Hand-over after the visit to a farm-supply house that sells by catalogue to spraying contractors and orchards.

They want an agricultural spraying quadcopter for terraces, wet paddies and small plots where a tractor can't go. They expect to sell 600 a year at a middle price: buyers compare prices, but a machine down in spraying season costs them more.

What it has to do:
- Carry 10 L of spray and put it all out in one flight of 10 minutes, landing with at least a fifth of the charge left.
- Stay under 25 kg at take-off; above that their customers need another licence.
- Cover a strip at least 4 m wide from 1.5 m above the crop, at up to 2.5 L/min.
- Empty its tank even when flying 10° nose-up.
- Fly on two of the packs that they already stock: 22.2 V, 12 Ah, 56 x 72 x 190 mm, 1.5 kg each, with QS10 plugs.

Handling:
- It travels in a van, in a space 700 x 700 mm and 600 mm high. One person in gloves makes it ready or packs it away without tools. Nothing may shake loose in flight or swing about on the road.
- Packs are changed without tools. The tank is filled from a 35 mm hose with the packs in place.

Conditions: air up to 35 °C, dust, fertiliser and pesticide mist, and a rinse with a garden hose every evening. Operators set it down hard on stubble; reckon with three times its full weight.

On our side: we are a metalworking and plastics shop. We can't lay up carbon fibre, and our moulding tools have no unscrewing cores.

**Design reasoning**

**What the liquid asks of the rotors**

Ten litres weigh about 10 kg and the packs 3 kg. I budget 12 kg for the aircraft with its packs, so 22 kg at take-off. Each rotor then hovers at 54 N; I design for 56 N, and for about twice that, 108 N, to climb and correct.

The packs hold 2 x 22.2 x 12 = 533 Wh, and a fifth must remain, so the propeller's size comes first. With a tip radius of 328 mm the disc is 0.338 m², and the ideal power is 56^1.5 / √(2 x 1.2 x 0.338) = 465 W. A real propeller needs about 660 W at the shaft. With 90 W of losses in each pod, four rotors take 3,000 W. That falls to about 1,300 W as the tank empties, so ten minutes cost about 360 Wh, or 68 %. A 500 mm propeller would need 31 % more shaft power and use about 86 %, which breaks the reserve. I take 656 mm, with rotors 600 mm from the centre. Neighbours are then 849 mm apart, and their tips clear each other by 193 mm.

I drive the propellers directly. Hover takes 1.8 N m at 3,500 rpm, and 108 N takes 3.4 N m at 4,850 rpm. The motor gives 2.2 N m continuously and 3.8 N m at its 54 A limit. A gearbox would allow a smaller motor, but adds wear and seals in dust. Two 6901 bearings carry each shaft. Twelve vents in the bell draw air through the stator, and I expect the pod to run about 30 K above the air.

The packs go in series. In parallel, the arm leads would carry twice the current and lose four times the heat. In series, hover draws 68 A and full thrust about 177 A, or 182 A at 3.6 V a cell, which is past the plugs' lasting 180 A. A 175 A time-lag fuse protects the string, and bears full thrust for minutes.

**Getting 1.2 m of rotors into a van**

Folding the arms down looks simplest, but the nozzles hang up to 223 mm under the arm. Folded down at a hinge 225 mm from the centre, all four would point inward and meet under the tank. So the arms fold sideways by 128°, each behind its neighbour, and the nozzles stay upright outside the tank. The rotor axes come in from 600 to 338 mm, and the guard cages then span about 610 mm each way. The blades pivot on pins and are laid along the arms.

At full thrust the end of the hinge's lock sees 108 N x 0.323 m = 35 N m. A lever latch would take that on one small hook, and its wear would become play at the rotor. I use two half shells that close round the 35 mm tube, and a threaded sleeve whose 4° cone squeezes them. A gloved hand's 6 N m makes the cone press on them with about 1 kN. The shells stand 1.2 mm apart, so they grip the tube and not each other. A sprung ball clicks into one of 24 flutes and holds the sleeve with 0.3 N m. Even without friction the thread would turn back with only 0.08 N m. On the road, a rubber-lined clip on each yoke holds the neighbour's folded arm.

Nothing in the motor locks a rotor, and loose blades would swing. So each arm tube carries a hook-and-loop strap, which is closed round the tube and both blades before the arms are swung in. The way round is about 270 mm, so a strap of 350 mm leaves 80 mm to close on, against about 2 N from a knock of 2 g. In flight it is wound round the tube. A strap left on would stall its rotor, so the flight controller must allow take-off only when all four motors report that they turn, a check that isn't in the model yet.

The tubes are aluminium, 35 x 1.5 mm, since we can't make carbon ones. The worst section is at the antenna mast's rivet-nut holes, 450 mm from the rotor: 49 N m over about 1,090 mm³ gives 45 MPa, and about three times that at the hole's edge, half of 6061-T6's yield; fatigue has still to be worked out. Split clamps at 76 and 120 mm from the centre hold each stub between two plates. The outer clamp takes 108 x 524 / 44 = 1,290 N, shared by two M4 screws.

**Tank, packs and legs as one stack**

The tank stands on a lug on each leg, in the middle under the body, and the packs lie in a bay on its top, so that the trim changes little as the liquid goes. I estimate that the centre of mass stays within 15 mm of the rotors' middle. The tank holds 10.5 L, which leaves 5 % of air. Its belly falls to the outlet by 17° from the flanks and 12° from the rear, and the outlet's neck is the sump. The filler stands on the nose, ahead of body and packs, and is 40 mm wide at its narrowest.

A spray boom would need its own joints to reach across. Instead a nozzle hangs under each rotor, where the downwash carries the spray into the crop. Four size 015 tips of 110° pass 4 x 0.6 x √(5/3) = 3.1 L/min at 5 bar. That is 26 W of hydraulic power from a 60 W diaphragm pump.

Two 18 mm legs on each side splay by 20° onto skids 470 mm apart. At 3 g and 23.5 kg a leg takes 173 N. If the skids slide freely, the moment at its socket is 173 N x 125 mm = 21.6 N m, or 73 MPa in the tube; 6061-T6 yields at 276 MPa. The rail bolts' holes see 69 MPa, and about 210 MPa at their edges. Landing on one skid could double that, so they must leave the bent faces. There is no cross tube: deck and tank tie the two sides, which saves mass but puts the tank's welded bosses in the load path.

**Making 600 of them**

Four hinges, pods and sets of gear fittings in each aircraft make 2,400 a year of each, enough for moulds and dies. Yokes, knuckles, sleeves, tees, sockets and blades are glass-filled nylon. The pods are die-cast A380, with a flat aluminium floor that cools the speed controller. Sleeve and caps are moulded with plain bores and threaded on the lathe. The tank is rotation-moulded HDPE: at 600 a year its cheap mould outweighs the slow cycle, and necks and threaded bosses are welded on afterwards. Plates, brackets and tray are laser-cut, and the motor's hub, bell and shaft are turned. I buy stators, magnet rings, controllers, pump, flow meter, nozzles, plugs and avionics.

The motor leads run inside the tubes, with four loose turns that pay out 55 mm for the fold. The hoses run outside, where a leak shows. Rubber collars, grommets, slit bungs and a foam strip close the electronics bay, which breathes through a water-repellent mesh.

Assembly starts at the lower plate with clamps, distribution board and leg sockets. One side of the gear goes on, then the tank, then the other side. Complete arms drop onto dowels, and the caps and upper plate close over them. Flight controller, canopy and masts follow, and the propellers and packs come last. For service the masts come off by two screws each and the canopy lifts off on slack leads, a pod's floor drops to free the motor, and the tank comes out between the legs once its lugs are slid down.

**Check against the brief**

- 10 L: met, 10.5 L to the brim.
- 10 minutes with a fifth left: not shown. I calculate about 25 % left, only 26 Wh above the fifth, on estimated power. The flight uses 400 / 533 = 75 %, and a limit of 70 % would end it about a minute too early, so the aircraft is set to turn home at 77 % used. The 3 % from there to the last fifth are 16 Wh, about 40 s for the empty aircraft at 1,500 W. Flights have still to confirm the sum, or mass must come off.
- Under 25 kg: to be weighed, since I overran my budget. In aluminium I estimate 13.5 kg empty and 23.5 kg full, which leaves 1.5 kg for errors; past that, parts must be lightened. Hover rises to 58 N and the flight, with pump and electronics, to about 400 Wh, which the 25 % includes.
- 4 m strip: 0.85 + 2 x 1.5 x tan 55° = 5.1 m on paper, with the fans turned across the flight; evenness to be tested.
- 2.5 L/min: met, 3.1 L/min.
- Emptying at 10° nose-up: met by the 12° floor, but for an estimated 0.02 L. At 15° I expect about 0.6 L to stay behind.
- The stocked packs: side by side they fit the tray, with 1 mm to spare lengthwise. The buyer has still to confirm their tolerance, and that they give 4 x 54 = 216 A for seconds without cut-off.
- Van space: met, about 610 x 610 x 535 mm.
- Folding without tools: none is needed. The four arms have to swing in together, and each strap passes between tube and hose, about 11 mm apart, so whether one person in gloves manages it is to be tried; if not, the arms must fold singly.
- Holding in flight and on the road: the straps hold the folded rotors, which nothing else locks. Lock, clips and straps to be shaken.
- Pack change: met. The plugs pull aft, the straps open, and the packs lift over a lip, with 3.5 mm to spare under the socket bracket, and slide out.
- 35 mm hose: met by 40 mm if 35 mm is its outside. If it's the bore, the neck may have to grow; to be asked.
- 35 °C: not shown. I estimate 65 °C in the pod, only 5 K below the 70 °C up to which the bearing seats stay tight; to be tested, and the vents widened if it runs hotter.
- Dust, mist and rinsing: to be tested with sealed bearings, which the model doesn't call for yet.
- Hard landing: the legs pass on paper only if all four share the load; bonds and tank bosses to be drop-tested.
- Middle price: not costed; to be done before release.
- No carbon lay-up and no unscrewing cores: met.

One weak spot can't stay: nothing senses an unlocked arm, and one that folds at take-off brings down 23.5 kg with its propellers turning. Before release, the motors must be kept from starting until all four sleeves are home. This is missed: the model lacks the interlock, and how to sense a tight sleeve has still to be worked out. One turn moves the sleeve 2 mm, but 0.2 mm of scatter on the cone's diameter already moves its home by 0.2 / (2 x tan 4°) = 1.4 mm, so a switch at a fixed place can't surely tell a tight sleeve from one a turn loose.

The other weak spots stay open. The pack plugs are the only isolator; whether to add a switch is a question for the buyer. A quadcopter can't stay up with a dead motor; whether to add a parachute is a question for the buyer too. The controllers must cap the lasting current below the plugs' 180 A. The blade roots see an estimated 50 MPa at their coring, which needs a sum for damp nylon and a fatigue run, and shallower flutes if either fails.

design.py (build123d, millimetres) builds the pieces and their assembly, and ends with product, the parts list, where each made piece names the folder of its shop programs. Its other words: bodies: what moves as one, the first standing still; joins: how the copies of a body hold; joints: a tree, each at 0 in the pose drawn; stops: copies that meet at the end of a range; followers: pushed along until they touch; cables: drawn only; order: each copy with the way it comes from, and how far; show: about six seconds of the product at work; bends: pressed aside as the other moves; carries: the load of its use; yearly: how many are made in a year; spec: the ratings, loads, sizes and flows of such a product; drives: what moves each axis; tools: tool points with their payload; balances: it walks, flies, swims or balances. Part 1 of 4:

FILE: design.py
"""Folding quadcopter that sprays 10 L through four nozzles. Nose toward -y; arms 1 to 4: rear right, rear left, front left, front right."""

import functools
import math
from collections import namedtuple

from build123d import *


# Layout. An arm's own x runs outward, its y to the side that it folds to.
ROTOR_R, FOLD_R, ARM_Z = 600, 225, 418
ARM_ANGLES, ROTOR_ANGLES, ROTOR_HANDS = (45, 135, 225, 315), (116, 52, 133, 52), (1, -1, 1, -1)
BLADE_SWINGS = ((-3, 4), (0, 0), (-2, 3), (-2, 0))
TUBE_D, TUBE_WALL = 35, 1.5
DRAFT, CORE_DRAFT, SOCKET_PLAY = 1, 0.55, 0.12  # a moulded socket stands this far off its tube where it is narrowest
PITCH = {3: 0.5, 4: 0.7, 5: 0.8}
CLEAR, CLOSE = {3: 3.4, 4: 4.5, 5: 5.5}, 3.2  # clearance holes, and the close one for an M3 screw that pegs a tube

# Centre frame
ROOT_RS, ROOT_W, ROOT_T, ROOT_H, ROOT_GAP, ROOT_BOLT, ROOT_LID_SCREW = (76, 120), 52, 8, 20.5, 0.25, 21.5, 12
LOWER_T, UPPER_T = 3, 2
DECK_Z, ROOF_Z = ARM_Z - ROOT_H, ARM_Z + ROOT_H
ROOT_DOWEL, DOWEL_SEAT, DOWEL_HOLE = (4, 8), 3.98, 4.05  # it stands in the lower plate, goes through the inner saddle and sets the stub's roll and reach
DECK_GAP, DECK_SEAL = 3, (4, 3)  # the lower plate's edge follows the canopy, which squeezes a foam strip on it by a quarter
UPPER_CORNERS = [(66, 0, 30), (76, 36, 20), (111, 68, 5), (68, 111, 5), (36, 76, 20), (0, 66, 30)]
BRACKET_T, BRACKET_W, BRACKET_FOOT, BRACKET_H, BRACKET_Y, BRACKET_BEND = 3, 12, 20, 20, 26, 3
BRACKET_FOOT_HOLE, BRACKET_EYE = 14.5, 14
BOARD_HALF, BOARD_CORNER, BOARD_T, BOARD_LIFT, BOARD_HOLES = 56, 38, 2, 6, [(x, y) for x in (-50, 50) for y in (-12, 12)]
MOTOR_SOCKET_R, SMALL_SOCKET_R, SMALL_SOCKET_ANGLES, FEED_PADS, FEED_HOLE = 34, 44, (270, 180), [(-13, 36), (13, 36)], 5.5
XT60_PINS, XT30_PINS, PIN_INSET = (7.2, 2.7), (5, 1.9), 1  # pitch and hole of XT60PW and XT30PW
PACK_SOCKET_XS, QS10, PACK_SOCKET_SCREWS, PACK_SOCKET_BACK, PACK_PIN = (-28, 28), (14, 36, 17), 23, 10, 8  # QS10 panel socket
# The pack sockets hang under the deck and face aft, so that their plugs stand free behind canopy and packs: the bracket's inner face, and the sockets' depth under the deck
FEED_Y, FEED_DROP, FEED_T, FEED_BEND, FEED_W, FEED_H, FEED_FOOT, FEED_SCREWS = 104, 22, 2, 2, 114, 35, 18, [(x, 92) for x in (-51, -37, 37, 51)]
PLUS_HOLE, MINUS_HOLE = (-23, 64), FEED_PADS[1]  # the plus lead rises clear of the board's edge
WIRE_HOLES, WIRE_HOLE_D = [(-99, 0), (99, 0), PLUS_HOLE, MINUS_HOLE], 16
BAY_VENT_AT, BAY_VENT_D, VENT_MESH = (0, -64), 8, (14, 0.3)  # the sealed bay breathes through a water-repellent mesh, so that the barometer reads the air outside
FUSE_Y, FUSE_HOLDER, FUSE_STUD, FUSE_SCREWS = 95, (44, 22, 16), 15, (-26, 26)
CLINCH = (5.4, 0.9, 7.9, 2)  # M4 clinch nut: shank and body
TEE_X, TEE_EYE, TEE_GRIP, FITTING_R = 78, 9.5, 13, 6.8

# Canopy, from its rim
RIM_Z, CANOPY_WALL, CANOPY_DRAFT, CHIN_H, CHIN_W = 384, 2.2, 3, 21, 92
SHOULDER = [(47, -120, 15), (73, -120, 22), (117, -76, 26), (117, 76, 26), (73, 120, 22), (47, 120, 15)]
SHOULDER_TOP, SHOULDER_CROWN, SHOULDER_CROWN_X, CANOPY_EDGE = 83, 420, 24, 9
PANEL_HALF, PANEL_TOP, PANEL_CROWN, NOTCH_D = (70, 114), 76, 480, 40
CAMERA_Z, CAMERA_SCREWS, LAMP_X, WHIP_AT = 18, 18, 29, (56, 25)
COLLAR_R = 134.6

# Hinge, from the pivot's station on the tube's axis
PIVOT_Y, FOLD_RANGE, STUB_ENDS, TUBE_ENDS = 26, 128, (70, 213), (228, 555)
YOKE_X, YOKE_D, YOKE_SCREWS, STOP_X, HEEL = -60, 42, (-46, -22), -7.5, 9.5
BUNG_R, BUNG_L, BUNG_LEADS, SLIT = 81, 10, [(3.6, -3), (-3.6, -3), (0, 3)], 0.2  # a slit seal round the leads in each stub's inner mouth
EDGE_BUSH = (27, 1.5, 8)  # bore, flange and spigot of the bushes over which the leads leave both ends of the arm tube
PEG_PAD = 24  # the screws are threaded in the hinge halves, and their tips peg the bonded tubes
EAR_IN, EAR_OUT, LUG_R, LUG_H, BUSH = 20.8, 24.4, 7, 20.6, (8, 1.4, 41.9)  # the bolt draws both ears against the bush
LUG_FACE, LUG_PLAY = (12, 20.85), 0.1  # a boss on each side of the lug runs 0.15 off its ear, so that the pivot shares the flight moment
LOCK_TAPER, LOCK_X, KNUCKLE_D, KNUCKLE_END, KNUCKLE_SCREW = 4, (24, 52), 41, 76, 17
THREAD_D, THREAD_X, LOCK_PITCH = 43, 53.5, 2  # the sleeve screws on the knuckle
LOCK_GAP = 1.2  # both half shells bed on the tube and stand this far apart, so that all the cone's force (1 kN from a hand's 6 N m) clamps the tube
SLEEVE_X, SLEEVE_L, SLEEVE_D, SLEEVE_LIP, SLEEVE_TAIL, SLEEVE_RIBS, SLEEVE_TURNS = 25, 53, 52, 56, 49.8, 24, 27
SLEEVE_CONE = 33  # it can run on by 4, which takes up 0.56 on the diameter, against 0.2 of scatter
# A ball plunger in the knuckle clicks into a flute behind each rib of the sleeve. It holds 0.3 N m; at full thrust and with no friction at all, the thread turns back with 0.08
DETENT_X, PLUNGER, PLUNGER_BALL, PLUNGER_STROKE, FLUTE_D, FLUTE_DEEP, FLUTE_L = 38, (5, 5), 3.5, 1.2, 3.6, 0.6, 19
SHELL_GROOVES = (30, 35, 40, 45)
LOCK_D = THREAD_D + 2 * SLEEVE_CONE * math.tan(math.radians(LOCK_TAPER))
CLIP_AT, CLIP_PARKED, CLIP_SWING, CLIP_REACH, CLIP_T, CLIP_BOSS, CLIP_BOSS_R, CLIP_EYE = (4, -29), -11, 41, 55.5, 7, 10, 4.2, 15.5
LINER_T, CLIP_JAW, CLIP_CATCH, CLIP_GRIP, CLIP_TIP = 2.5, 4.8, 2, 0.2, 16  # the jaws squeeze the parked tube, and keep it against a knock of 2 g
HOSE_RING_R, HOSE_EYE_Z, HOSE_D, DROP_HOSE_D = 415, -30, 8, 6
BLADE_STRAP_R, BLADE_STRAP_W, BLADE_STRAP_COIL = 460, 20, 3.6  # wound round the tube in three layers for flight; on the road it is closed round the tube and both folded blades
MAST_AT, MAST_D, MAST_Z, PUCK_Z = (154.5, -7), 5, (21, 109), 103
MAST_SCREWS, MAST_SEAT, MAST_PIN, MAST_PIN_ZS = (-5, 5), 21, (1.5, 8), (27, 100)  # two screws set the foot, and a pin at each end of the mast the compass's heading
RIVET_NUT = (5, 8, 7, 0.8)  # M3 flat-head rivet nut: shank and head

# Pod, from the rotor's axis at the tube's height
MOTOR_D, POD_DEPTH, POD_WALL, POD_NOSE, FLOOR_T, GATE_LAND = 76, 26, 3, (-48, 17), 4, 9
CLAMP_X, CLAMP_D, CLAMP_GAP, CLAMP_EAR, CLAMP_SCREWS, LOCATOR_X = (-80, -41), 41, 0.4, (28, 6, 5.6), [(x, y) for x in (-74, -63) for y in (-23.5, 23.5)], -61
FLOOR_SCREW_R, HUB_SCREW_R, FLANGE_SCREW_R, PILOT_D, POD_LAMP_X = 32, 21.5, 13.5, 26, -36
MOTOR_LEAD, PHASE_LEAD, SIGNAL_LEAD, LEAD_PITCH, LEAD_X = 4.5, 3.5, 2, 5, -31  # 12 and 14 AWG
LEAD_SLOT, LEAD_SLOT_R = (9.2, 23.4), 1.5  # it passes the motor's MR60 plug, 8.2 x 22
BEARING, BEARING_Z, TOWER_D, TOWER_H, STATOR_Z, STATOR_D, SLOTS, MAGNETS = (12, 24, 6), (2, 21), 32, 30, (10, 28), 67, 36, 42  # 6901
RING_Z, RING_BORE, BELL_TOP, BELL_T, SHAFT_HEAD = (2, 31), 72.5, 39, 6, (15, 2.5)
MOTOR_FOOT, SEAT_PRESS, SHAFT_SHORT = 5, 0.015, 0.3  # C3 bearings; their seats are tight up to 70 C, and retaining compound holds them beyond; shaft k5; it ends short, so that its screw clamps the inner rings
PRELOAD = 0.04  # the shaft's spacer is so much shorter than the outer one, which takes the play out of both bearings
# The lands between the bell's vents are a fan: it draws 2 L/s in under the magnet ring and through the stator, and the 90 W that a pod loses in hover warm it by about 30 K
VENTS, VENT_W, VENT_R, VENT_TOP = 12, 8, 24, 36
DRAIN_Y, DRAIN_D = 26, 4  # in the pod's floor
CAGE_T, CAGE_R, CAGE_RAIL, CAGE_ARC, CAGE_PITCH = 4.5, (51, 55), 4, 62, 38
CAGE_POSTS = [(i - 1.5) * CAGE_PITCH for i in range(4)]
CAGE_Z = (-POD_DEPTH - FLOOR_T - CAGE_T, 29)
HUB_T, HUB_SQUARE, HUB_BOLT_X, BLADE_X, HUB_END_R, HUB_PLATE_T, POST_D = 5, 19, 19, 36, 9.5, 3, 8
WASHER_T, WAVE_GAP, WAVE_DRAWN, ROOT_THICK, PIN_D, PIN_END, BLADE_RANGE = 1.6, 0.7, 0.9, 10, 7.95, 6, 118
EYE_R, EYE_BUSH = 12.5, (14, 8)  # the eye carries the blade's pull and is solid; a thick moulded-in bush keeps its wall thin enough to mould
BLADE_Z = HUB_T + WASHER_T + ROOT_THICK / 2
HUB_TOP = HUB_T + WASHER_T + ROOT_THICK + WAVE_GAP
# Radius, leading edge, trailing edge, thickness, pitch angle, rise. Pitch and camber
BLADE_ROWS = [(40, 11.2, 11.2, 10.8, 0, 0), (47, 10.4, 10.4, 10.8, 0, -0.1), (54, 11, 10.8, 8.8, 3, -0.9), (63, 15, 14.5, 6.7, 11, -1.4), (76, 18, 23, 5.3, 19, -1.2),
              (95, 21, 25, 4.7, 21, -0.6), (120, 22, 23, 4.4, 19.5, 0), (160, 22, 20, 4.1, 16, 1),
              (205, 20, 16, 3.6, 13.5, 2), (250, 18, 12, 3, 11.5, 3), (290, 15, 9, 2.5, 10, 3.9), (315, 13, 6, 2.1, 9, 4.5), (324, 10, 4, 1.8, 8.5, 4.8), (328, 5, 2, 1.5, 8.5, 5)]
ROD_D, ROD_WALL, ROD_Z, ROD_INLET, ROD_SLOT, FLANGE_D, FLANGE_T, FLANGE_L = 14, 1, (-33, -170), -74, (20, 8), 34, 4.5, 28
DROP_BEND, STUD = 32, (10.5, 18, 6, 5)  # the hose's radius into the rod; body and thread of the push-fit stud that takes its end there

# Landing gear. A side's own x runs outward square to the legs, its z up the legs, from the skid's axis.
SKID_X, SKID_Z, SKID_L, SKID_D, LEG_D, LEG_Y, SPLAY, GEAR_WALL = 235, 14, 436, 16, 18, 69, 20, 1.5
FOAM_D, FOAM_L, FOAM_YS = 28, 88, (-174, 0, 174)
# Each side is one frame: its tubes are bonded in tees and sockets with epoxy paste, and bolted through while it cures.
# With the skids sliding and no tank, a leg's splay loads its bond with 1.3 MPa at rest, and its socket's wall with 18 MPa in a landing of 3 g
RAIL_S, TEE_WALL, TEE_RUN, TEE_BRANCH, TEE_SCREW = 262, 2.6, 15, 36, 25
LEG_TOP = (DECK_Z - LOWER_T - SKID_Z) / math.cos(math.radians(SPLAY))
SOCKET_L, SOCKET_SEAT, SOCKET_SCREW, SOCKET_T, SOCKET_HEEL, SOCKET_WALL, SOCKET_EARS = 40, 9, 28, 6, -43, 3.6, [(-21, -12), (-21, 12)]
TANK_LUG_T, TANK_LUG_HALF, TANK_LUG_END, LEG_TIE_S = 10, 12, 40, 345  # a lug on each leg, close under the rail's tee, carries the tank
TANK_LUG_S = RAIL_S - TEE_RUN - TANK_LUG_T

# Tank. Each face of its right half: a point on it, and its normal. It holds 10.5 L, so that a fill of 10 L leaves 5 % of air. Rear and belly
TANK_WALL, TANK_EDGE, TANK_DECK, TANK_KEEL, TANK_REAR, TANK_SIDE, BAY_HALF, BAY_FRONT = 3, 9, 267, 116, 200, 15, 68, -102
OUTLET_Y, OUTLET_SEAT, SIDE_FALL, REAR_FALL = -54, 22, 17, 12  # the belly falls to the outlet's seat from all sides, and drains up to 12 degrees nose-up
REAR_FLOOR = ((0, OUTLET_Y + OUTLET_SEAT, TANK_KEEL), (0, math.tan(math.radians(REAR_FALL)), -1))
TANK_FACES = [((0, -106, 297), (0, 0.05, 1)), ((0, -127, 290), (0, -0.92, 0.39)), ((142, 0, 234), (0.97, 0, -0.24)), ((104, -156, 217), (0.8, -0.57, 0.17)),
              ((0, -159, 213), (0, -0.77, -0.64)), ((102, -155, 213), (0.5, -0.46, -0.73)), ((OUTLET_SEAT, 0, TANK_KEEL), (math.tan(math.radians(SIDE_FALL)), 0, -1)),
              ((0, 0, TANK_KEEL), (0, 0, -1)), REAR_FLOOR, ((0, TANK_REAR, 0), (0, 1, 0)), ((108, TANK_REAR, 0), (0.78, 0.62, 0))]
FILLER_AT, FILLER_TILT, FILLER_D, OUTLET_D, GROOVE_XS = (0, -189, 295), 14, 52, 30, (-32, 32)
INSERT_D, INSERT_FLANGE, INSERT_LIFT, INSERT_DEPTH = 10, 16, 3, 9  # blind bosses and both necks are spin-welded in place of being moulded in
# Beside each leg is a pocket whose ceiling stands on the lug: 50 N at most with a full tank and both packs, which press on the boss's flange.
# The tank also ties the two sides: 180 N at most across a boss in a landing of 3 g, 0.8 MPa on its weld of 216 mm2
LEDGE_S, LEDGE_IN, LEDGE_HALF, LEDGE_SCREW = TANK_LUG_S + TANK_LUG_T + INSERT_LIFT, 45, 16, 32
NOSE_INSERTS = [(x, 42) for x in (-17, 17)]  # spare, for a radar: across, and down the nose's lower face
TRAY_Y, TRAY_SIZE, TRAY_T, TRAY_SCREWS, STRAP_YS, PAD_YS = -3, (124, 194), 1.5, [(x, y) for x in (-52, 52) for y in (-82, 82)], (-45, 45), (-62, 62)
TRAY_LIP, TRAY_BEND = 14, 1.5  # a lip at each end stops the packs
PACK, PAD, PAD_R, PUMP_Z, PUMP_SCREWS = (56, 190, 72), (110, 24, 5), 3, 210, [(x, z) for x in (-30, 30) for z in (-22, 22)]  # 6S 12 Ah packs
METER_AT, METER_SCREWS = (78, -156), (-22, 22)  # under the belly

UP, DOWN = (0, 0, 1), (0, 0, -1)
Bore = namedtuple("Bore", "at along d depth tap thread", defaults=(0, 0))


def tan(angle):
    return math.tan(math.radians(angle))


def polar(r, angle):
    return r * math.cos(math.radians(angle)), r * math.sin(math.radians(angle))


def square(r):
    return [polar(r, a) for a in ARM_ANGLES]


def seat(at, up=UP):
    """The place of a screw or nut that bears at this point."""
    return Plane(origin=at, z_dir=up).location


def outline(corners, plane=Plane.XY):
    """A face through corners (u, v) or (u, v, radius)."""
    face = Face(Wire.make_polygon([c[:2] for c in corners]))
    for u, v, *radius in corners:
        if radius and radius[0]:
            face = face.fillet_2d(radius[0], [face.vertices().sort_by_distance((u, v, 0))[0]])
    return plane * (face if face.normal_at().Z > 0 else -face)


def four_ways(corners):
    """A quarter's corners, mirrored about both axes."""
    half = corners + [(-x, y, r) for x, y, r in corners[::-1] if x]
    return half + [(x, -y, r) for x, y, r in half[::-1] if y]


def spun(profile, axis=Axis.Z, arc=360, start=0):
    """A solid of revolution from (radius, height) points."""
    solid = Solid.revolve(outline(profile, Plane.XZ), arc, Axis.Z).rotate(Axis.Z, start)
    across = Vector(0, 1, 0) if abs(axis.direction.X) > 0.9 else Vector(1, 0, 0)
    return solid.transform_shape(Plane(axis.position, across - axis.direction * across.dot(axis.direction), axis.direction).reverse_transform)


def turned(profile, axis=Axis.Z, arc=360, start=0, mode=Mode.ADD):
    add(spun(profile, axis, arc, start), mode=mode)


def post(d, z0, z1, axis=Axis.Z, draft=0, mode=Mode.ADD):
    """A round on one axis, or on each of several, that is d across at z0 and narrows toward z1 by the draft."""
    profile = [(0, z0), (d / 2, z0), (d / 2 - abs(z1 - z0) * tan(draft), z1), (0, z1)]
    add([spun(profile, a) for a in (axis if isinstance(axis, list) else [axis])], mode=mode)


def ring(outer, inner, z0, z1, axis=Axis.Z):
    turned([(inner / 2, z0), (outer / 2, z0), (outer / 2, z1), (inner / 2, z1)], axis)


def upright(x, y):
    return Axis((x, y, 0), UP)


def circle_of(r, count):
    return [upright(*polar(r, k * 360 / count)) for k in range(count)]


def tapped(at, along, size, depth, thread=0):
    """A tapped hole; without a thread length it goes through a wall of that depth."""
    return Bore(at, along, size - PITCH[size], depth, size, thread)


def drilled(bores):
    tools = []
    for b in bores:
        if b.thread:
            profile = [(0, -1), (b.tap / 2, -1), (b.tap / 2, b.thread), (b.d / 2, b.thread), (b.d / 2, b.depth - 0.3 * b.d), (0, b.depth)]
        else:
            profile = [(0, -1), ((b.tap or b.d) / 2, -1), ((b.tap or b.d) / 2, b.depth + 1), (0, b.depth + 1)]
        tools.append(spun(profile, Axis(b.at, b.along)))
    if tools:
        add(tools, mode=Mode.SUBTRACT)


def cored_thread(d, pitch, z0, z1):
    """The drafted bore that is moulded where an inside thread is to be cut."""
    r, lean = d / 2 - 0.54 * pitch, (z1 - z0) / 2 * tan(CORE_DRAFT)
    return [(r + lean, z0), (r - lean, z1)]


def trim(at, normal):
    """Takes off what lies beyond a plane."""
    split(bisect_by=Plane(origin=at, z_dir=normal), keep=Keep.BOTTOM)


def tube(d, wall, length, bores=()):
    with BuildPart() as part:
        turned([(d / 2 - wall, 0), (d / 2, 0), (d / 2, length), (d / 2 - wall, length)])
        drilled(bores)
    return part.part


def slab(size, radius, z=0, at=(0, 0), plane=Plane.XY, mode=Mode.ADD):
    """A block with round upright edges that stands on z."""
    x, y = size[0] / 2, size[1] / 2
    extrude(outline([(at[0] + i * x, at[1] + j * y, radius) for i, j in ((1, 1), (-1, 1), (-1, -1), (1, -1))], plane.offset(z)), size[2], mode=mode)


# ---- Places

ARMS = [Pos(0, 0, ARM_Z) * Rot(0, 0, a) for a in ARM_ANGLES]
HINGES = [arm * Pos(FOLD_R, 0, 0) for arm in ARMS]
CLIPS = [hinge * Pos(*CLIP_AT, 0) * Rot(0, 0, CLIP_PARKED) for hinge in HINGES]
PODS = [arm * Pos(ROTOR_R, 0, 0) for arm in ARMS]
ROTORS = [Pos(pod.position) * Rot(0, 0, a) for pod, a in zip(PODS, ROTOR_ANGLES)]
HUBS = [rotor * Pos(0, 0, BELL_TOP) for rotor in ROTORS]
BLADES = [Rot(0, 0, a) * Pos(BLADE_X, 0, 0) for a in (0, 180)]
SWUNG = [[hub * pin * Rot(0, 0, a) * Pos(0, 0, BLADE_Z) for pin, a in zip(BLADES, swings)] for hub, swings in zip(HUBS, BLADE_SWINGS)]
ROOTS = [arm * Pos(r, 0, 0) * Plane.YZ.location for arm in ARMS for r in ROOT_RS]
MASTS = [arm * Pos(MAST_AT[0], 0, 0) for arm in ARMS[::2]]
BOTH = [Rot(0, 0, 0), Rot(0, 0, 180)]
SIDES = [turn * Pos(SKID_X, 0, SKID_Z) * Rot(0, -SPLAY, 0) for turn in BOTH]
LEGS = [side * Pos(0, y, 0) for side in SIDES for y in (-LEG_Y, LEG_Y)]
SOCKETS = [leg * Pos(0, 0, LEG_TOP) for leg in LEGS]
SOCKET_LEVEL = Rot(0, SPLAY, 0)
CANOPY = Pos(0, 0, RIM_Z)
FLANK = Pos(SHOULDER[2][0], 0, 0) * Rot(0, -CANOPY_DRAFT, 0)
NOSE = Pos(0, -PANEL_HALF[1], 0) * Rot(90 - CANOPY_DRAFT, 0, 0) * Pos(0, CAMERA_Z, 0)
BRACKET_X = SHOULDER[2][0] - (DECK_Z - RIM_Z) * tan(CANOPY_DRAFT) - CANOPY_WALL
BRACKETS = [turn * Pos(BRACKET_X, y, DECK_Z) for turn in BOTH for y in (-BRACKET_Y, BRACKET_Y)]
BRACKET_FACE = Rot(0, -CANOPY_DRAFT, 0) * seat((0, 0, BRACKET_EYE), (1, 0, 0))
WHIPS = [turn * FLANK * Pos(0, way * WHIP_AT[0], WHIP_AT[1]) * Rot(way * -58, 0, 0) for turn, way in zip(BOTH, (1, -1))]
BOARD = Pos(0, 0, DECK_Z + BOARD_LIFT)
TEE_Z = DECK_Z - LOWER_T - FITTING_R
HOSE_TEES = [Rot(0, 0, a) * Pos(x, 0, TEE_Z) * Rot(0, 90, 0) for a, x in ((0, TEE_X), (180, TEE_X), (-90, 0))]
FILLER = Pos(FILLER_AT) * Rot(FILLER_TILT, 0, 0)
OUTLET = Pos(0, OUTLET_Y, TANK_KEEL) * Rot(180, 0, 0)
TRAY = Pos(0, TRAY_Y, TANK_DECK + INSERT_LIFT)
PUMP = Pos(0, TANK_REAR + INSERT_LIFT, PUMP_Z)
METER = Plane(REAR_FLOOR[0], (1, 0, 0), REAR_FLOOR[1]).location * Pos(*METER_AT, INSERT_LIFT)
TANK_NOSE = Plane(TANK_FACES[4][0], (1, 0, 0), TANK_FACES[4][1]).location
INSERTS = ([leg * seat((-LEDGE_SCREW, 0, LEDGE_S), DOWN) for leg in LEGS] + [TRAY * Pos(x, y, -INSERT_LIFT) for x, y in TRAY_SCREWS]
           + [PUMP * seat((x, -INSERT_LIFT, z), (0, 1, 0)) for x, z in PUMP_SCREWS] + [METER * Pos(x, 0, -INSERT_LIFT) for x in METER_SCREWS]
           + [TANK_NOSE * Pos(x, -y, 0) for x, y in NOSE_INSERTS])


def point(place, *at):
    return tuple((place * Pos(*at)).position) if at else tuple(place.position)


def way(place, *along):
    return tuple((place * Pos(*along)).position - place.position)


def bore_at(place, d, depth):
    return Bore(point(place), way(place, *DOWN), d, depth)


# ---- Centre frame

ROOT_BOLTS, LID_SCREWS = ([point(root, s * x, 0, 0)[:2] for root in ROOTS for s in (-1, 1)] for x in (ROOT_BOLT, ROOT_LID_SCREW))
TEE_BOLTS = [point(tee, 0, y, -TEE_EYE)[:2] for tee in HOSE_TEES for y in (-TEE_EYE, TEE_EYE)]
LEG_BOLTS = [point(s * SOCKET_LEVEL, x, y, 0)[:2] for s in SOCKETS for x, y in SOCKET_EARS]
FUSE_BOLTS = [(x, FUSE_Y) for x in FUSE_SCREWS]
LOWER_TAPS = [point(b, -BRACKET_FOOT_HOLE, 0, 0)[:2] for b in BRACKETS] + BOARD_HOLES + TEE_BOLTS + FUSE_BOLTS + FEED_SCREWS
LOWER_BORES = ([tapped((*at, LOWER_T), DOWN, 3, LOWER_T) for at in LOWER_TAPS] + [Bore((*at, LOWER_T), DOWN, CLINCH[0], LOWER_T) for at in LEG_BOLTS]
               + [Bore((*at, LOWER_T), DOWN, DOWEL_SEAT, LOWER_T) for at in square(ROOT_RS[0])])


def deck_plan(more=0):
    """The canopy's inside at the deck, less the gap for the seal."""
    with BuildSketch() as sketch:
        add(outline(four_ways([(*SHOULDER[3][:2], 26), (*SHOULDER[4][:2], 22), (56, SHOULDER[4][1], 15), (50, PANEL_HALF[1], 2)])))
        offset(amount=BRACKET_X - SHOULDER[3][0] - DECK_GAP + more)
    return sketch.sketch


def lower_plate_blank():
    with BuildSketch() as sketch:
        add(deck_plan())
        with Locations(*ROOT_BOLTS):
            Circle(CLEAR[4] / 2, mode=Mode.SUBTRACT)
        with Locations(*WIRE_HOLES):
            Circle(WIRE_HOLE_D / 2, mode=Mode.SUBTRACT)
        with Locations(BAY_VENT_AT):
            Circle(BAY_VENT_D / 2, mode=Mode.SUBTRACT)
    return sketch.sketch


def make_lower_plate():
    with BuildPart() as part:
        extrude(lower_plate_blank(), LOWER_T)
        drilled(LOWER_BORES)
    return part.part


def upper_plate_blank():
    with BuildSketch() as sketch:
        add(outline(four_ways(UPPER_CORNERS)))
        with Locations(*ROOT_BOLTS):  # the clamp screws stay within reach
            Circle(4.2, mode=Mode.SUBTRACT)
        with Locations(*LID_SCREWS):
            Circle(CLEAR[3] / 2, mode=Mode.SUBTRACT)
        with PolarLocations(45, 4):
            SlotOverall(40, 18, rotation=90, mode=Mode.SUBTRACT)
    return sketch.sketch


def make_upper_plate():
    with BuildPart() as part:
        extrude(upper_plate_blank(), UPPER_T)
    return part.part


def root_blank():
    """Half of a split clamp round the stub, which lies along z."""
    with BuildSketch() as sketch:
        add(outline([(-ROOT_W / 2, ROOT_GAP, 0.5), (ROOT_W / 2, ROOT_GAP, 0.5), (ROOT_W / 2, ROOT_H, 1), (-ROOT_W / 2, ROOT_H, 1)]))
        Circle(TUBE_D / 2, mode=Mode.SUBTRACT)
    return sketch.sketch


SADDLE_BORES = [tapped((x, ROOT_H, 0), (0, -1, 0), 4, ROOT_H) for x in (-ROOT_BOLT, ROOT_BOLT)] + [Bore((0, ROOT_H, 0), (0, -1, 0), DOWEL_HOLE, ROOT_H - TUBE_D / 2)]
CAP_BORES = [bore for s in (-1, 1) for bore in (Bore((s * ROOT_BOLT, ROOT_H, 0), (0, -1, 0), CLEAR[4], ROOT_H), tapped((s * ROOT_LID_SCREW, ROOT_H, 0), (0, -1, 0), 3, 10))]


def make_root_saddle():
    with BuildPart() as part:
        extrude(root_blank(), ROOT_T / 2, both=True)
        drilled(SADDLE_BORES)
    return part.part


def make_root_cap():
    with BuildPart() as part:
        extrude(root_blank(), ROOT_T / 2, both=True)
        drilled(CAP_BORES)
    return part.part


BRACKET_BORES = [tapped(point(BRACKET_FACE), way(BRACKET_FACE, *DOWN), 3, BRACKET_T)]


def make_canopy_bracket():
    lean, inner = tan(CANOPY_DRAFT), -BRACKET_T / math.cos(math.radians(CANOPY_DRAFT))
    tip = point(Rot(0, -CANOPY_DRAFT, 0), 0, 0, BRACKET_H)[::2], point(Rot(0, -CANOPY_DRAFT, 0), -BRACKET_T, 0, BRACKET_H)[::2]
    with BuildPart() as part:
        extrude(outline([(-BRACKET_FOOT, 0), (0, 0, BRACKET_BEND + BRACKET_T), *tip, (inner - BRACKET_T * lean, BRACKET_T, BRACKET_BEND), (-BRACKET_FOOT, BRACKET_T)],
                        Plane.XZ), BRACKET_W / 2, both=True)
        post(CLEAR[3], 0, BRACKET_T, upright(-BRACKET_FOOT_HOLE, 0), mode=Mode.SUBTRACT)
        drilled(BRACKET_BORES)
    return part.part


FEED_WINDOW, FEED_CORNER, FEED_RELIEF = (QS10[1] + 1, QS10[2] + 1, 1), 4, 4
FEED_BORES = [tapped((x + d, FEED_Y, -FEED_DROP), (0, 1, 0), 3, FEED_T) for x in PACK_SOCKET_XS for d in (-PACK_SOCKET_SCREWS, PACK_SOCKET_SCREWS)]


def feed_bracket_blank(window_y, end):
    """The foot with its screw holes and the reliefs for the fuse's screws, and the upright as it lies before bending."""
    with BuildSketch() as sketch:
        add(outline([(s * FEED_W / 2, y, FEED_CORNER) for s, y in ((-1, FEED_Y - FEED_FOOT), (1, FEED_Y - FEED_FOOT), (1, end), (-1, end))]))
        with Locations(*FEED_SCREWS):
            Circle(CLEAR[3] / 2, mode=Mode.SUBTRACT)
        with Locations(*FUSE_BOLTS):
            Circle(FEED_RELIEF / 2, mode=Mode.SUBTRACT)
        with Locations(*[(x, window_y) for x in PACK_SOCKET_XS]):
            RectangleRounded(*FEED_WINDOW, mode=Mode.SUBTRACT)
    return sketch.sketch


def make_socket_bracket():
    """From the underside of the lower plate."""
    toe, back = FEED_Y - FEED_FOOT, FEED_Y + FEED_T
    with BuildPart() as part:
        extrude(outline([(toe, 0), (back, 0, FEED_BEND + FEED_T), (back, -FEED_H), (FEED_Y, -FEED_H), (FEED_Y, -FEED_T, FEED_BEND), (toe, -FEED_T)], Plane.YZ), FEED_W / 2, both=True)
        fillet(part.edges().filter_by(Axis.Y).group_by(Axis.Z)[0], FEED_CORNER)
        extrude(feed_bracket_blank(back + FEED_DROP, back + FEED_H), -FEED_H, mode=Mode.INTERSECT)
        with BuildSketch(Plane.XZ.offset(-FEED_Y)):
            with Locations(*[(x, -FEED_DROP) for x in PACK_SOCKET_XS]):
                RectangleRounded(*FEED_WINDOW)
        extrude(amount=-FEED_T, mode=Mode.SUBTRACT)
        drilled(FEED_BORES)
    return part.part


def make_distribution_board():
    with BuildPart() as part:
        extrude(outline(four_ways([(BOARD_HALF, BOARD_CORNER, 0), (BOARD_CORNER, BOARD_HALF, 0)])), BOARD_T)
        with Locations(*[(x, y, BOARD_T) for x, y in BOARD_HOLES]):
            Hole(1.6)
        with Locations(*[(x, y, BOARD_T) for x, y in FEED_PADS]):
            Hole(FEED_HOLE / 2)
        for r, angles, (pitch, d) in ((MOTOR_SOCKET_R, ARM_ANGLES, XT60_PINS), (SMALL_SOCKET_R, SMALL_SOCKET_ANGLES, XT30_PINS)):
            with Locations(*[Rot(0, 0, a) * Pos(r + PIN_INSET, s * pitch / 2, BOARD_T) for a in angles for s in (-1, 1)]):
                Hole(d / 2)
    return part.part


def canopy_lump(corners, crown, inset):
    """A drafted block under a crown, with its top edge rounded."""
    with BuildPart() as part:
        with BuildSketch(Plane.XY.offset(-CHIN_H - inset)):
            add(outline(corners))
            offset(amount=(CHIN_H + inset) * tan(CANOPY_DRAFT) - inset)
        extrude(amount=CHIN_H + SHOULDER_TOP + 5, taper=CANOPY_DRAFT)
        add(crown, mode=Mode.INTERSECT)
        fillet([e for e in part.edges() if e.bounding_box().min.Z > 0], CANOPY_EDGE - inset)
    return part.part


@functools.cache
def canopy_body(inset=0):
    """Two domed shoulders and the sunk panel between them."""
    dome = Solid.make_sphere(SHOULDER_CROWN - inset, Plane((SHOULDER_CROWN_X, 0, SHOULDER_TOP - SHOULDER_CROWN), DOWN, (1, 0, 0)))
    arch = Solid.make_cylinder(PANEL_CROWN - inset, 400, Plane((-200, 0, PANEL_TOP - PANEL_CROWN), DOWN, (1, 0, 0)))
    shoulder = canopy_lump(SHOULDER, dome, inset)
    with BuildPart() as part:
        add(canopy_lump(four_ways([(*PANEL_HALF, 15)]), arch, inset))
        add([shoulder, shoulder.mirror(Plane.YZ)])
    return part.part


CANOPY_BORES = ([bore_at(CANOPY.inverse() * b * BRACKET_FACE * Pos(0, 0, CANOPY_WALL), CLEAR[3], CANOPY_WALL) for b in BRACKETS]
                + [bore_at(w * seat((0, 0, 0), (1, 0, 0)), 6.5, CANOPY_WALL) for w in WHIPS]
                + [bore_at(NOSE * Pos(x, 4, 0), d, CANOPY_WALL) for x, d in ((-CAMERA_SCREWS, CLEAR[3]), (0, 8), (CAMERA_SCREWS, CLEAR[3]))])


def canopy_moulding():
    low, centre = -CHIN_H - 3, ARM_Z - RIM_Z
    with BuildPart() as part:
        add(canopy_body())
        add(canopy_body(CANOPY_WALL), mode=Mode.SUBTRACT)
        # The skirt ends at the rim, but for the chin under the camera
        extrude(outline([(-130, low), (-CHIN_W / 2 + 1, low), (-CHIN_W / 2 - 1, 0, 2), (-130, 0)], Plane.XZ), 130, mode=Mode.SUBTRACT)
        extrude(outline([(130, low), (CHIN_W / 2 - 1, low), (CHIN_W / 2 + 1, 0, 2), (130, 0)], Plane.XZ), 130, mode=Mode.SUBTRACT)
        slab((260, 130, -low), 0, low, (0, 64), mode=Mode.SUBTRACT)
        for angle in ARM_ANGLES:
            with BuildSketch(Plane.YZ.rotated((0, 0, angle)).offset(COLLAR_R - 10)):
                with Locations((0, centre)):
                    Circle(NOTCH_D / 2)
                add(outline([(-NOTCH_D / 2 - 1, -1), (NOTCH_D / 2 + 1, -1), (NOTCH_D / 2, centre), (-NOTCH_D / 2, centre)]))
            extrude(amount=20, mode=Mode.SUBTRACT)
    return part.part


def make_canopy():
    with BuildPart() as part:
        add(canopy_moulding())
        drilled(CANOPY_BORES)
    return part.part


def make_root_collar():
    """Its apron fills the canopy's notch down to the deck."""
    grip, fill = TUBE_D / 2 - 0.5, NOTCH_D / 2 + 0.2
    with BuildPart() as part:
        turned([(0, -6), (fill, -6), (fill, 0.6), (23.5, 0.6), (23.5, 3.5, 1.5), (20, 6, 2), (19.5, 10), (0, 10)])
        extrude(outline([(-fill + 0.1, 0), (-fill - 0.6, -ROOT_H, 0.6), (fill + 0.6, -ROOT_H, 0.6), (fill - 0.1, 0)], Plane.XY.offset(-6)), 6.6)
        post(2 * grip, -6, 10, mode=Mode.SUBTRACT)
    return part.part


# ---- Arms

STUB_BORES = ([Bore((0, s * TUBE_D / 2, FOLD_R + x - STUB_ENDS[0]), (0, -s, 0), CLOSE, TUBE_WALL) for x in YOKE_SCREWS for s in (1, -1)]
              + [Bore((0, -TUBE_D / 2, ROOT_RS[0] - STUB_ENDS[0]), (0, 1, 0), DOWEL_HOLE, TUBE_WALL)])
MAST_NUT_BORES = [Bore((0, TUBE_D / 2, MAST_AT[0] + x - STUB_ENDS[0]), (0, -1, 0), RIVET_NUT[0], TUBE_WALL) for x in MAST_SCREWS]
TUBE_BORES = [Bore((TUBE_D / 2, 0, FOLD_R + KNUCKLE_SCREW - TUBE_ENDS[0]), (-1, 0, 0), CLOSE, TUBE_WALL),
              Bore((0, TUBE_D / 2, ROTOR_R + LOCATOR_X - TUBE_ENDS[0]), (0, -1, 0), CLOSE, TUBE_WALL)]


def make_stub():
    return tube(TUBE_D, TUBE_WALL, STUB_ENDS[1] - STUB_ENDS[0], STUB_BORES)


def make_mast_stub():
    return tube(TUBE_D, TUBE_WALL, STUB_ENDS[1] - STUB_ENDS[0], STUB_BORES + MAST_NUT_BORES)


def make_arm_tube():
    return tube(TUBE_D, TUBE_WALL, TUBE_ENDS[1] - TUBE_ENDS[0], TUBE_BORES)


def lock_cone(x):
    return LOCK_D / 2 - (x - SLEEVE_X) * tan(LOCK_TAPER)


def yoke_socket():
    """The room for the stub, with its lead-in, and the cable way behind it."""
    end, r = STUB_ENDS[1] - FOLD_R, TUBE_D / 2 + SOCKET_PLAY
    mouth = r + (end - YOKE_X) * tan(CORE_DRAFT)
    return spun([(0, YOKE_X), (mouth + 0.6, YOKE_X), (mouth, YOKE_X + 0.6), (r, end), (15.6, end), (15.5, STOP_X + 1), (0, STOP_X + 1)], Axis.X)


def yoke_mouth():
    """The room in which the knuckle swings: between the ears, and in the half shell, whose bed is the open stop."""
    near, far, rise = -LOCK_GAP / 2, 60, 60 * tan(CORE_DRAFT)
    with BuildPart() as part:
        extrude(outline([(near, -EAR_IN), (far, -EAR_IN - rise), (far, EAR_IN + rise), (near, EAR_IN)], Plane.YZ.offset(STOP_X - 2)), 80)
        extrude(outline([(12.5, near), (70, near), (70, far), (13.5, far)]), 30, both=True)
        post(TUBE_D, STOP_X - 2, 70, Axis.X)
        trim((STOP_X, PIVOT_Y, 0), (-1, -tan(CORE_DRAFT), 0))
    return part.part


YOKE_BORES = [Bore((0, PIVOT_Y, EAR_OUT), DOWN, 5.1, 2 * EAR_OUT)] + [tapped((x, 0, s * PEG_PAD), (0, 0, -s), 3, PEG_PAD - TUBE_D / 2) for x in YOKE_SCREWS for s in (1, -1)]


def yoke_moulding():
    with BuildPart() as part:
        turned([(0, YOKE_X), (YOKE_D / 2 + 0.6, YOKE_X), (YOKE_D / 2 + 0.6, YOKE_X + 3), (YOKE_D / 2, YOKE_X + 4), (YOKE_D / 2, -14), (YOKE_D / 2 + 0.8, -12),
                (YOKE_D / 2 + 0.8, LOCK_X[0] - 1.5), (LOCK_D / 2, LOCK_X[0]), (LOCK_D / 2, SLEEVE_X),
                *[(lock_cone(x + along) - deep, x + along) for x in SHELL_GROOVES for along, deep in ((-0.9, 0), (0, 0.8), (0.9, 0))],
                (lock_cone(LOCK_X[1] - 1), LOCK_X[1] - 1), (lock_cone(LOCK_X[1]) - 1, LOCK_X[1]), (0, LOCK_X[1])], Axis.X)
        trim((LOCK_X[1], 0, 0), (1, 0, tan(DRAFT)))
        trim((LOCK_X[1], 0, 0), (1, 0, -tan(DRAFT)))
        # Ears and the wall between them, which is the folded stop
        extrude(outline([(STOP_X - 4, -3, 1.5), (12, -3, 1.5), (10, PIVOT_Y + 10, 7), (STOP_X - 4, PIVOT_Y + 10, 2)]), EAR_OUT, both=True, taper=DRAFT)
        for z in (EAR_OUT, -EAR_OUT):
            extrude([outline([(-7, y, 1), (7.5, y, 1), (7.5, y + 6.5, 1), (-7, y + 6.5, 1)], Plane.XY.offset(z)) for y in (0, 9)], 1.2, dir=(0, 0, -z), mode=Mode.SUBTRACT)
        # The clip's boss, its web and its stop
        x, y = CLIP_AT
        with BuildSketch():
            with Locations(CLIP_AT):
                Circle(CLIP_BOSS_R)
            add(outline([(x - 4, -18), (x - 1, -18), (x - 1, y), (x - 4, y)]))
            add(Pos(x, y) * Rot(0, 0, CLIP_PARKED - CLIP_SWING) * outline([(0, 0), (3.5, -CLIP_T / 2), (8.5, -CLIP_T / 2), (8.5, -6, 1), (-2.5, -3)]))
        extrude(amount=CLIP_BOSS, both=True, taper=DRAFT)
        for z in (CLIP_BOSS, -CLIP_BOSS):
            post(3.5, z, 0, upright(x, y), DRAFT, Mode.SUBTRACT)
        for s in (1, -1):
            post(7.5, s * 18, s * PEG_PAD, [upright(x, 0) for x in YOKE_SCREWS], 2)
            post(2.2, s * PEG_PAD, s * 16, [upright(x, 0) for x in YOKE_SCREWS], CORE_DRAFT, Mode.SUBTRACT)
        add([yoke_socket(), yoke_mouth()], mode=Mode.SUBTRACT)
    return part.part


def make_yoke():
    with BuildPart() as part:
        add(yoke_moulding())
        drilled(YOKE_BORES)
    return part.part


def knuckle_socket():
    r = TUBE_D / 2 + SOCKET_PLAY
    mouth = r + (KNUCKLE_END - LOCK_X[1]) * tan(CORE_DRAFT)
    return spun([(0, LOCK_X[1]), (r, LOCK_X[1]), (mouth, KNUCKLE_END - 0.6), (mouth + 0.6, KNUCKLE_END), (0, KNUCKLE_END)], Axis.X)


def knuckle_mouth():
    """The open side of the half shell."""
    with BuildPart() as part:
        extrude(outline([(-10, LOCK_GAP / 2), (-10, -60), (70, -60), (70, LOCK_GAP / 2)]), 30, both=True)
        post(TUBE_D, -10, 70, Axis.X)
        trim((LOCK_X[1] + 0.6, 0, 0), (1, tan(DRAFT), 0))
    return part.part


KNUCKLE_BORES = [tapped((KNUCKLE_SCREW, PEG_PAD, 0), (0, -1, 0), 3, PEG_PAD - TUBE_D / 2), Bore((0, PIVOT_Y, LUG_FACE[1]), DOWN, BUSH[0] + LUG_PLAY, 2 * LUG_FACE[1]),
                 Bore((DETENT_X, lock_cone(DETENT_X), 0), (0, -1, 0), PLUNGER[0], lock_cone(DETENT_X) - TUBE_D / 2)]

def knuckle_moulding():
    start = TUBE_ENDS[0] - FOLD_R
    with BuildPart() as part:
        turned([(0, start + 1), (KNUCKLE_D / 2, start + 1), (KNUCKLE_D / 2, LOCK_X[0] - 1.5), (LOCK_D / 2, LOCK_X[0]), (LOCK_D / 2, SLEEVE_X), (lock_cone(LOCK_X[1]), LOCK_X[1]),
                (THREAD_D / 2, LOCK_X[1] + 1), (THREAD_D / 2, KNUCKLE_END - 1), (THREAD_D / 2 - 1, KNUCKLE_END), (0, KNUCKLE_END)], Axis.X)
        post(7.2, 18, PEG_PAD, Axis((KNUCKLE_SCREW, 0, 0), (0, 1, 0)), 2)
        # The lug, its web, and the heel that meets the yoke's wall when folded
        with BuildSketch():
            with Locations((0, PIVOT_Y)):
                Circle(LUG_R)
            add(outline([(start, -1), (start + 3.8, -1), (start + 3.8, PIVOT_Y), (start, PIVOT_Y)]))
            add(Pos(0, PIVOT_Y) * Rot(0, 0, CORE_DRAFT - FOLD_RANGE) * outline([(0, 0), (0, 6), (STOP_X + 2.5, HEEL, 2), (STOP_X, HEEL, 0.8), (STOP_X, 0)]))
        extrude(amount=LUG_H, both=True, taper=0.6)
        for z in (LUG_FACE[1], -LUG_FACE[1]):
            post(LUG_FACE[0], 0, z, upright(0, PIVOT_Y), 0.5)
            post(BUSH[0] - 0.3, z, 0, upright(0, PIVOT_Y), 0.5, Mode.SUBTRACT)
        add([knuckle_socket(), knuckle_mouth()], mode=Mode.SUBTRACT)
    return part.part


def make_knuckle():
    with BuildPart() as part:
        add(knuckle_moulding())
        drilled(KNUCKLE_BORES)
    return part.part


def make_pivot_bush():
    return tube(*BUSH)


FLUTE_FLOOR = lock_cone(DETENT_X) + FLUTE_DEEP


def make_lock_sleeve(as_moulded=False):
    r, lip, tail, at = SLEEVE_D / 2, SLEEVE_LIP / 2, SLEEVE_TAIL / 2, DETENT_X - SLEEVE_X
    bore = cored_thread(THREAD_D, LOCK_PITCH, SLEEVE_CONE + 1, SLEEVE_L) if as_moulded else [(THREAD_D / 2, SLEEVE_L)]
    with BuildPart() as part:
        turned([(0, 0), (lip, 0), (lip, 2), (lip - 0.3, 3), (r, 3.5), (tail, SLEEVE_L - 7), (tail - 1.4, SLEEVE_L - 1), (tail - 2, SLEEVE_L), (0, SLEEVE_L)])
        post(4.4, 3, SLEEVE_L - 8, circle_of(tail - 0.1, SLEEVE_RIBS), 1.2)
        turned([(0, 0), (LOCK_D / 2 + 0.8, 0), (lock_cone(SLEEVE_X + 0.8), 0.8), (THREAD_D / 2, SLEEVE_CONE), *bore, (0, SLEEVE_L)], mode=Mode.SUBTRACT)
        # The flutes run out of the cone toward its mouth, so that both its ends bear all round
        post(FLUTE_D + 2 * at * tan(CORE_DRAFT), 0, FLUTE_L, circle_of(FLUTE_FLOOR - FLUTE_D / 2, SLEEVE_RIBS), CORE_DRAFT, Mode.SUBTRACT)
    return part.part


CLIP_BORES = [Bore((0, 0, CLIP_EYE), DOWN, CLOSE, 2 * CLIP_EYE)]


def clip_mouth(liner=0):
    """The room for the neighbour's tube, which snaps past a catch on each side; wider by the liner."""
    throat = TUBE_D / 2 - CLIP_CATCH + liner
    with BuildSketch() as sketch:
        Circle(TUBE_D / 2 - CLIP_GRIP + liner)
        add(outline([(0, -throat), (9.5, -throat), (25, -throat - 6), (25, throat + 6), (9.5, throat), (0, throat)]))
    return Pos(CLIP_REACH, 0) * sketch.sketch


def make_clip_liner():
    with BuildPart() as part:
        extrude(Plane.XZ * (clip_mouth(LINER_T) - clip_mouth()), 3, both=True)
        trim((CLIP_REACH + CLIP_TIP - 1, 0, 0), (1, 0, 0))
    return part.part


def clip_moulding():
    mouth, back = clip_mouth(LINER_T), TUBE_D / 2 - CLIP_GRIP + LINER_T + CLIP_JAW
    with BuildPart() as part:
        with BuildSketch(Plane.XZ):
            add(outline([(-3.5, -CLIP_EYE), (12, -CLIP_EYE, 4), (30, -8, 8), (42, -13), (42, 13), (30, 8, 8), (12, CLIP_EYE, 4), (-3.5, CLIP_EYE), (-3.5, CLIP_BOSS),
                         (5.5, CLIP_BOSS), (5.5, -CLIP_BOSS), (-3.5, -CLIP_BOSS)]))
            with Locations((CLIP_REACH, 0)):
                Circle(back)
            add(outline([(CLIP_REACH + 5, 2.5 - back), (CLIP_REACH + CLIP_TIP, 1 - back, 1), (CLIP_REACH + CLIP_TIP, back - 1, 1), (CLIP_REACH + 5, back - 2.5)]))
            add(mouth, mode=Mode.SUBTRACT)
        extrude(amount=CLIP_T / 2, both=True, taper=0.6)
        pockets = [[(8, 1), (18, 1), (18, 10), (8, 12.5)], [(20, 1), (31.8, 1), (33, 7.2), (28, 6.2), (20, 9.2)]]
        for y in (CLIP_T / 2, -CLIP_T / 2):
            extrude([outline([(u, s * v, 0.8) for u, v in pocket], Plane.XZ.offset(-y)) for pocket in pockets for s in (1, -1)], 2.2, dir=(0, -y, 0), mode=Mode.SUBTRACT)
    return part.part


def make_parking_clip():
    with BuildPart() as part:
        add(clip_moulding())
        drilled(CLIP_BORES)
    return part.part


def make_hose_ring():
    with BuildPart() as part:
        with BuildSketch():
            Circle(TUBE_D / 2 + 2)
            add(outline([(-2, -TUBE_D / 2), (-2, HOSE_EYE_Z), (2, HOSE_EYE_Z), (2, -TUBE_D / 2)]))
            with Locations((0, HOSE_EYE_Z)):
                Circle(HOSE_D / 2 + 2.2)
                Circle(HOSE_D / 2 + 0.2, mode=Mode.SUBTRACT)
            Circle(TUBE_D / 2 - 0.9, mode=Mode.SUBTRACT)
        extrude(amount=3, both=True)
    return part.part


MAST_PAD, MAST_NUT_TOP = 2.5, TUBE_D / 2 + RIVET_NUT[3]


def mast_pin_bore(z, y=0):
    return Bore((0, y + MAST_D, z), (0, -1, 0), MAST_PIN[0], 2 * MAST_D)


MAST_FOOT_BORES, MAST_BORES = [mast_pin_bore(MAST_PIN_ZS[0], MAST_AT[1])], [mast_pin_bore(z - MAST_Z[0]) for z in MAST_PIN_ZS]


def mast_saddle():
    """The room for the stub and the heads of its rivet nuts."""
    half = RIVET_NUT[2] / 2 + 0.2
    with BuildPart() as part:
        post(TUBE_D, -20, 20, Axis.X)
        extrude(outline([(-half - 0.5, 0), (half + 0.5, 0), (half, MAST_NUT_TOP), (-half, MAST_NUT_TOP)], Plane.YZ), 20, both=True)
    return part.part


def mast_foot_moulding():
    with BuildPart() as part:
        post(TUBE_D + MAST_PAD, -9, 9, Axis((0, 0, MAST_PAD / 2), (1, 0, 0)))
        extrude(outline(four_ways([(8.8, 13, 2)]), Plane.XY.offset(8)), 20, taper=2, mode=Mode.INTERSECT)
        extrude(outline(four_ways([(8.3, 5.5, 2)]), Plane.XY.offset(16)), MAST_SEAT - 16, taper=2)
        post(MAST_D + 4.6, 14, 33, upright(0, MAST_AT[1]), DRAFT)
        add(mast_saddle(), mode=Mode.SUBTRACT)
        post(MAST_D + 0.45, 33, MAST_Z[0], upright(0, MAST_AT[1]), CORE_DRAFT, Mode.SUBTRACT)
        post(CLOSE, TUBE_D / 2, MAST_SEAT, [upright(x, 0) for x in MAST_SCREWS], mode=Mode.SUBTRACT)
    return part.part


def make_mast_foot():
    with BuildPart() as part:
        add(mast_foot_moulding())
        drilled(MAST_FOOT_BORES)
    return part.part


def make_mast():
    with BuildPart() as part:
        post(MAST_D, 0, MAST_Z[1] - MAST_Z[0])
        drilled(MAST_BORES)
    return part.part


# ---- Pods

def pod_plan(inset=0):
    """The motor's round, drawn out toward the tube."""
    x, y = POD_NOSE
    with BuildSketch() as sketch:
        Circle(MOTOR_D / 2)
        add(outline([(x, -y, 6), polar(MOTOR_D / 2, -115), polar(MOTOR_D / 2, 115), (x, y, 6)]))
        if inset:
            offset(amount=-inset)
    return sketch.sketch


def pod_saddle():
    """The tube's bed. It opens into the controller's room, for the leads."""
    with BuildPart() as part:
        post(TUBE_D, CLAMP_X[0] - 3, CLAMP_X[1] + 2, Axis.X)
        trim((CLAMP_X[1] - 0.5, 0, 0), (1, 0, -tan(4)))
    return part.part


def clamp_ears():
    return outline([(CLAMP_X[0], -CLAMP_EAR[0], 4), (-57, -CLAMP_EAR[0], 4), (-57, CLAMP_EAR[0], 4), (CLAMP_X[0], CLAMP_EAR[0], 4)])


POD_BORES = ([tapped((x, y, 0), DOWN, 3, CLAMP_EAR[1]) for x, y in CLAMP_SCREWS] + [Bore((x, y, 0), DOWN, CLEAR[3], POD_WALL) for x, y in square(HUB_SCREW_R)]
             + [tapped((x, y, -POD_DEPTH), UP, 3, 12, 9) for x, y in square(FLOOR_SCREW_R)])


def pod_room():
    """The controller's room, round four bosses that grow out of the wall."""
    near = FLOOR_SCREW_R - 3.8
    boss = outline([(near, -3.8, 3.7), (near + 18, -3.8), (near + 18, 3.8), (near, 3.8, 3.7)], Plane.XY.offset(-POD_WALL))
    with BuildPart() as part:
        extrude(Pos(0, 0, -POD_DEPTH) * pod_plan(POD_WALL), POD_DEPTH - POD_WALL, taper=2)
        extrude([Rot(0, 0, a) * boss for a in ARM_ANGLES], -POD_DEPTH, taper=1.5, mode=Mode.SUBTRACT)
        fillet(part.faces().sort_by(Axis.Z)[-1].edges(), 0.8)
    return part.part


def pod_casting():
    r = MOTOR_D / 2
    with BuildPart() as part:
        extrude(pod_plan(), -POD_DEPTH, taper=DRAFT)
        turned([(0, CLAMP_X[0] + 0.2), (CLAMP_D / 2, CLAMP_X[0] + 0.2), (CLAMP_D / 2, -60), (CLAMP_D / 2 + 2, POD_NOSE[0] + 2), (0, POD_NOSE[0] + 2)], Axis.X, 180, 180)
        extrude(clamp_ears(), -CLAMP_EAR[1], taper=2)
        extrude(outline([(-60, -23.5), (-42, -24.5, 40), polar(r - 0.5, -116), polar(r - 0.5, 116), (-42, 24.5, 40), (-60, 23.5)]), -POD_WALL)
        trim((CLAMP_X[0] + 0.5, 0, 0), (-1, 0, -tan(1.5)))
        slab((3, GATE_LAND, POD_WALL), 0, -POD_WALL, (r - 1.4, 0))
        add(pod_room(), mode=Mode.SUBTRACT)
        post(PILOT_D + 0.1, 0, -POD_WALL, mode=Mode.SUBTRACT)
        slab((*LEAD_SLOT, POD_WALL), LEAD_SLOT_R, -POD_WALL, (LEAD_X, 0), mode=Mode.SUBTRACT)
        add(pod_saddle(), mode=Mode.SUBTRACT)
    return part.part


def make_pod_base():
    with BuildPart() as part:
        add(pod_casting())
        drilled(POD_BORES)
    return part.part


LOCATOR_Z, CAP_EAR_Z = TUBE_D / 2 + 4.5, CLAMP_GAP + CLAMP_EAR[2]
POD_CAP_BORES = [Bore((x, y, CAP_EAR_Z), DOWN, CLEAR[3], CLAMP_EAR[2]) for x, y in CLAMP_SCREWS] + [tapped((LOCATOR_X, 0, LOCATOR_Z), DOWN, 3, LOCATOR_Z - TUBE_D / 2)]


def pod_cap_casting():
    with BuildPart() as part:
        post(CLAMP_D - 0.6, CLAMP_X[0] - 1, CLAMP_X[1] + 3, Axis.X)
        extrude(clamp_ears(), CAP_EAR_Z, taper=2)
        post(7.5, TUBE_D / 2, LOCATOR_Z, upright(LOCATOR_X, 0), 3)
        trim((0, 0, CLAMP_GAP), DOWN)
        trim((CLAMP_X[0] + 0.5, 0, 0), (-1, 0, tan(1.5)))
        trim((CLAMP_X[1] + 1.5, 0, 0), (1, 0, tan(2)))
        add(pod_saddle().mirror(Plane.XY), mode=Mode.SUBTRACT)
    return part.part


def make_pod_cap():
    with BuildPart() as part:
        add(pod_cap_casting())
        drilled(POD_CAP_BORES)
    return part.part


FLOOR_BORES = [tapped((x, y, 0), UP, 3, FLOOR_T) for x, y in square(FLANGE_SCREW_R)]


def pod_floor_blank():
    with BuildSketch() as sketch:
        add(pod_plan(0.5))
        with Locations(*square(FLOOR_SCREW_R)):
            Circle(CLEAR[3] / 2, mode=Mode.SUBTRACT)
        with Locations((POD_LAMP_X, 0)):
            Circle(3, mode=Mode.SUBTRACT)
        with Locations((0, -DRAIN_Y), (0, DRAIN_Y)):
            Circle(DRAIN_D / 2, mode=Mode.SUBTRACT)
    return sketch.sketch


def make_pod_floor():
    with BuildPart() as part:
        extrude(pod_floor_blank(), FLOOR_T)
        drilled(FLOOR_BORES)
    return part.part


def cage_radius(z):
    return CAGE_R[0] + (CAGE_R[1] - CAGE_R[0]) * (z - CAGE_Z[0]) / (CAGE_Z[1] - CAGE_Z[0])


def cage_parting():
    """A stepped pyramid, whose flat facets shut off the windows: the posts lie inside it, and it runs through the middle of the foot ring and the top rail."""
    facet, levels = CAGE_PITCH / 4, (CAGE_Z[0], CAGE_Z[0] + CAGE_T, CAGE_Z[1] - CAGE_RAIL, CAGE_Z[1])
    ring = lambda z, out: Wire.make_polygon([(*polar((cage_radius(z) + out) / math.cos(math.radians(facet / 2)), (i + 0.5) * facet), z) for i in range(-19, 19)])
    steps = [Solid.make_loft([ring(z, out) for z in span], ruled=True) for span, out in zip(zip(levels, levels[1:]), (-1.5, 0.2, 2))]
    return steps[0].fuse(*steps[1:])


def make_guard_cage():
    (low, high), (r0, r1) = CAGE_Z, CAGE_R
    under, parting = high - CAGE_RAIL, cage_parting()
    with BuildPart() as part:
        turned([(cage_radius(under) + 0.6, under), (r1 + CAGE_RAIL - 0.2, under), (r1 + CAGE_RAIL, high - 2), (r1 + CAGE_RAIL, high), (r1 + 0.6, high)], arc=2 * CAGE_ARC, start=-CAGE_ARC)
        turned([(r0 - 3, low), (r0, low), (cage_radius(low + CAGE_T), low + CAGE_T), (r0 - 3, low + CAGE_T)], arc=2 * CAGE_ARC + 20, start=-CAGE_ARC - 10)
        turned([(28, low), (36, low), (36, low + CAGE_T), (28, low + CAGE_T)], arc=2 * CAGE_ARC, start=-CAGE_ARC)
        for inner, outer in ((-58, -70), (58, 70), *zip((-42, -36, -4, 4, 36, 42), (CAGE_POSTS[i] for i in (0, 1, 1, 2, 2, 3)))):
            a, b = Vector(polar(34, inner)), Vector(polar(r0 - 1.6, outer))
            side = (b - a).normalized().cross(Vector(UP)) * 1.7
            extrude(outline([tuple(c)[:2] for c in (a + side, b + side, b - side, a - side)], Plane.XY.offset(low)), CAGE_T)
        for angle in CAGE_POSTS:
            rows = [Rot(0, 0, angle) * outline([(r + 1, -3.6), (r + 1, 3.6), (r - 3.6, 1.4), (r - 3.6, -1.4)], Plane.XY.offset(z)) for r, z in zip(CAGE_R, CAGE_Z)]
            add(Solid.make_loft([row.outer_wire() for row in rows], ruled=True) & parting)
        for x, y in square(FLOOR_SCREW_R)[::3]:
            post(CLEAR[3], low, low + CAGE_T, upright(x, y), mode=Mode.SUBTRACT)
    return part.part


CIRCLIP_Z = BEARING_Z[1] + BEARING[2]
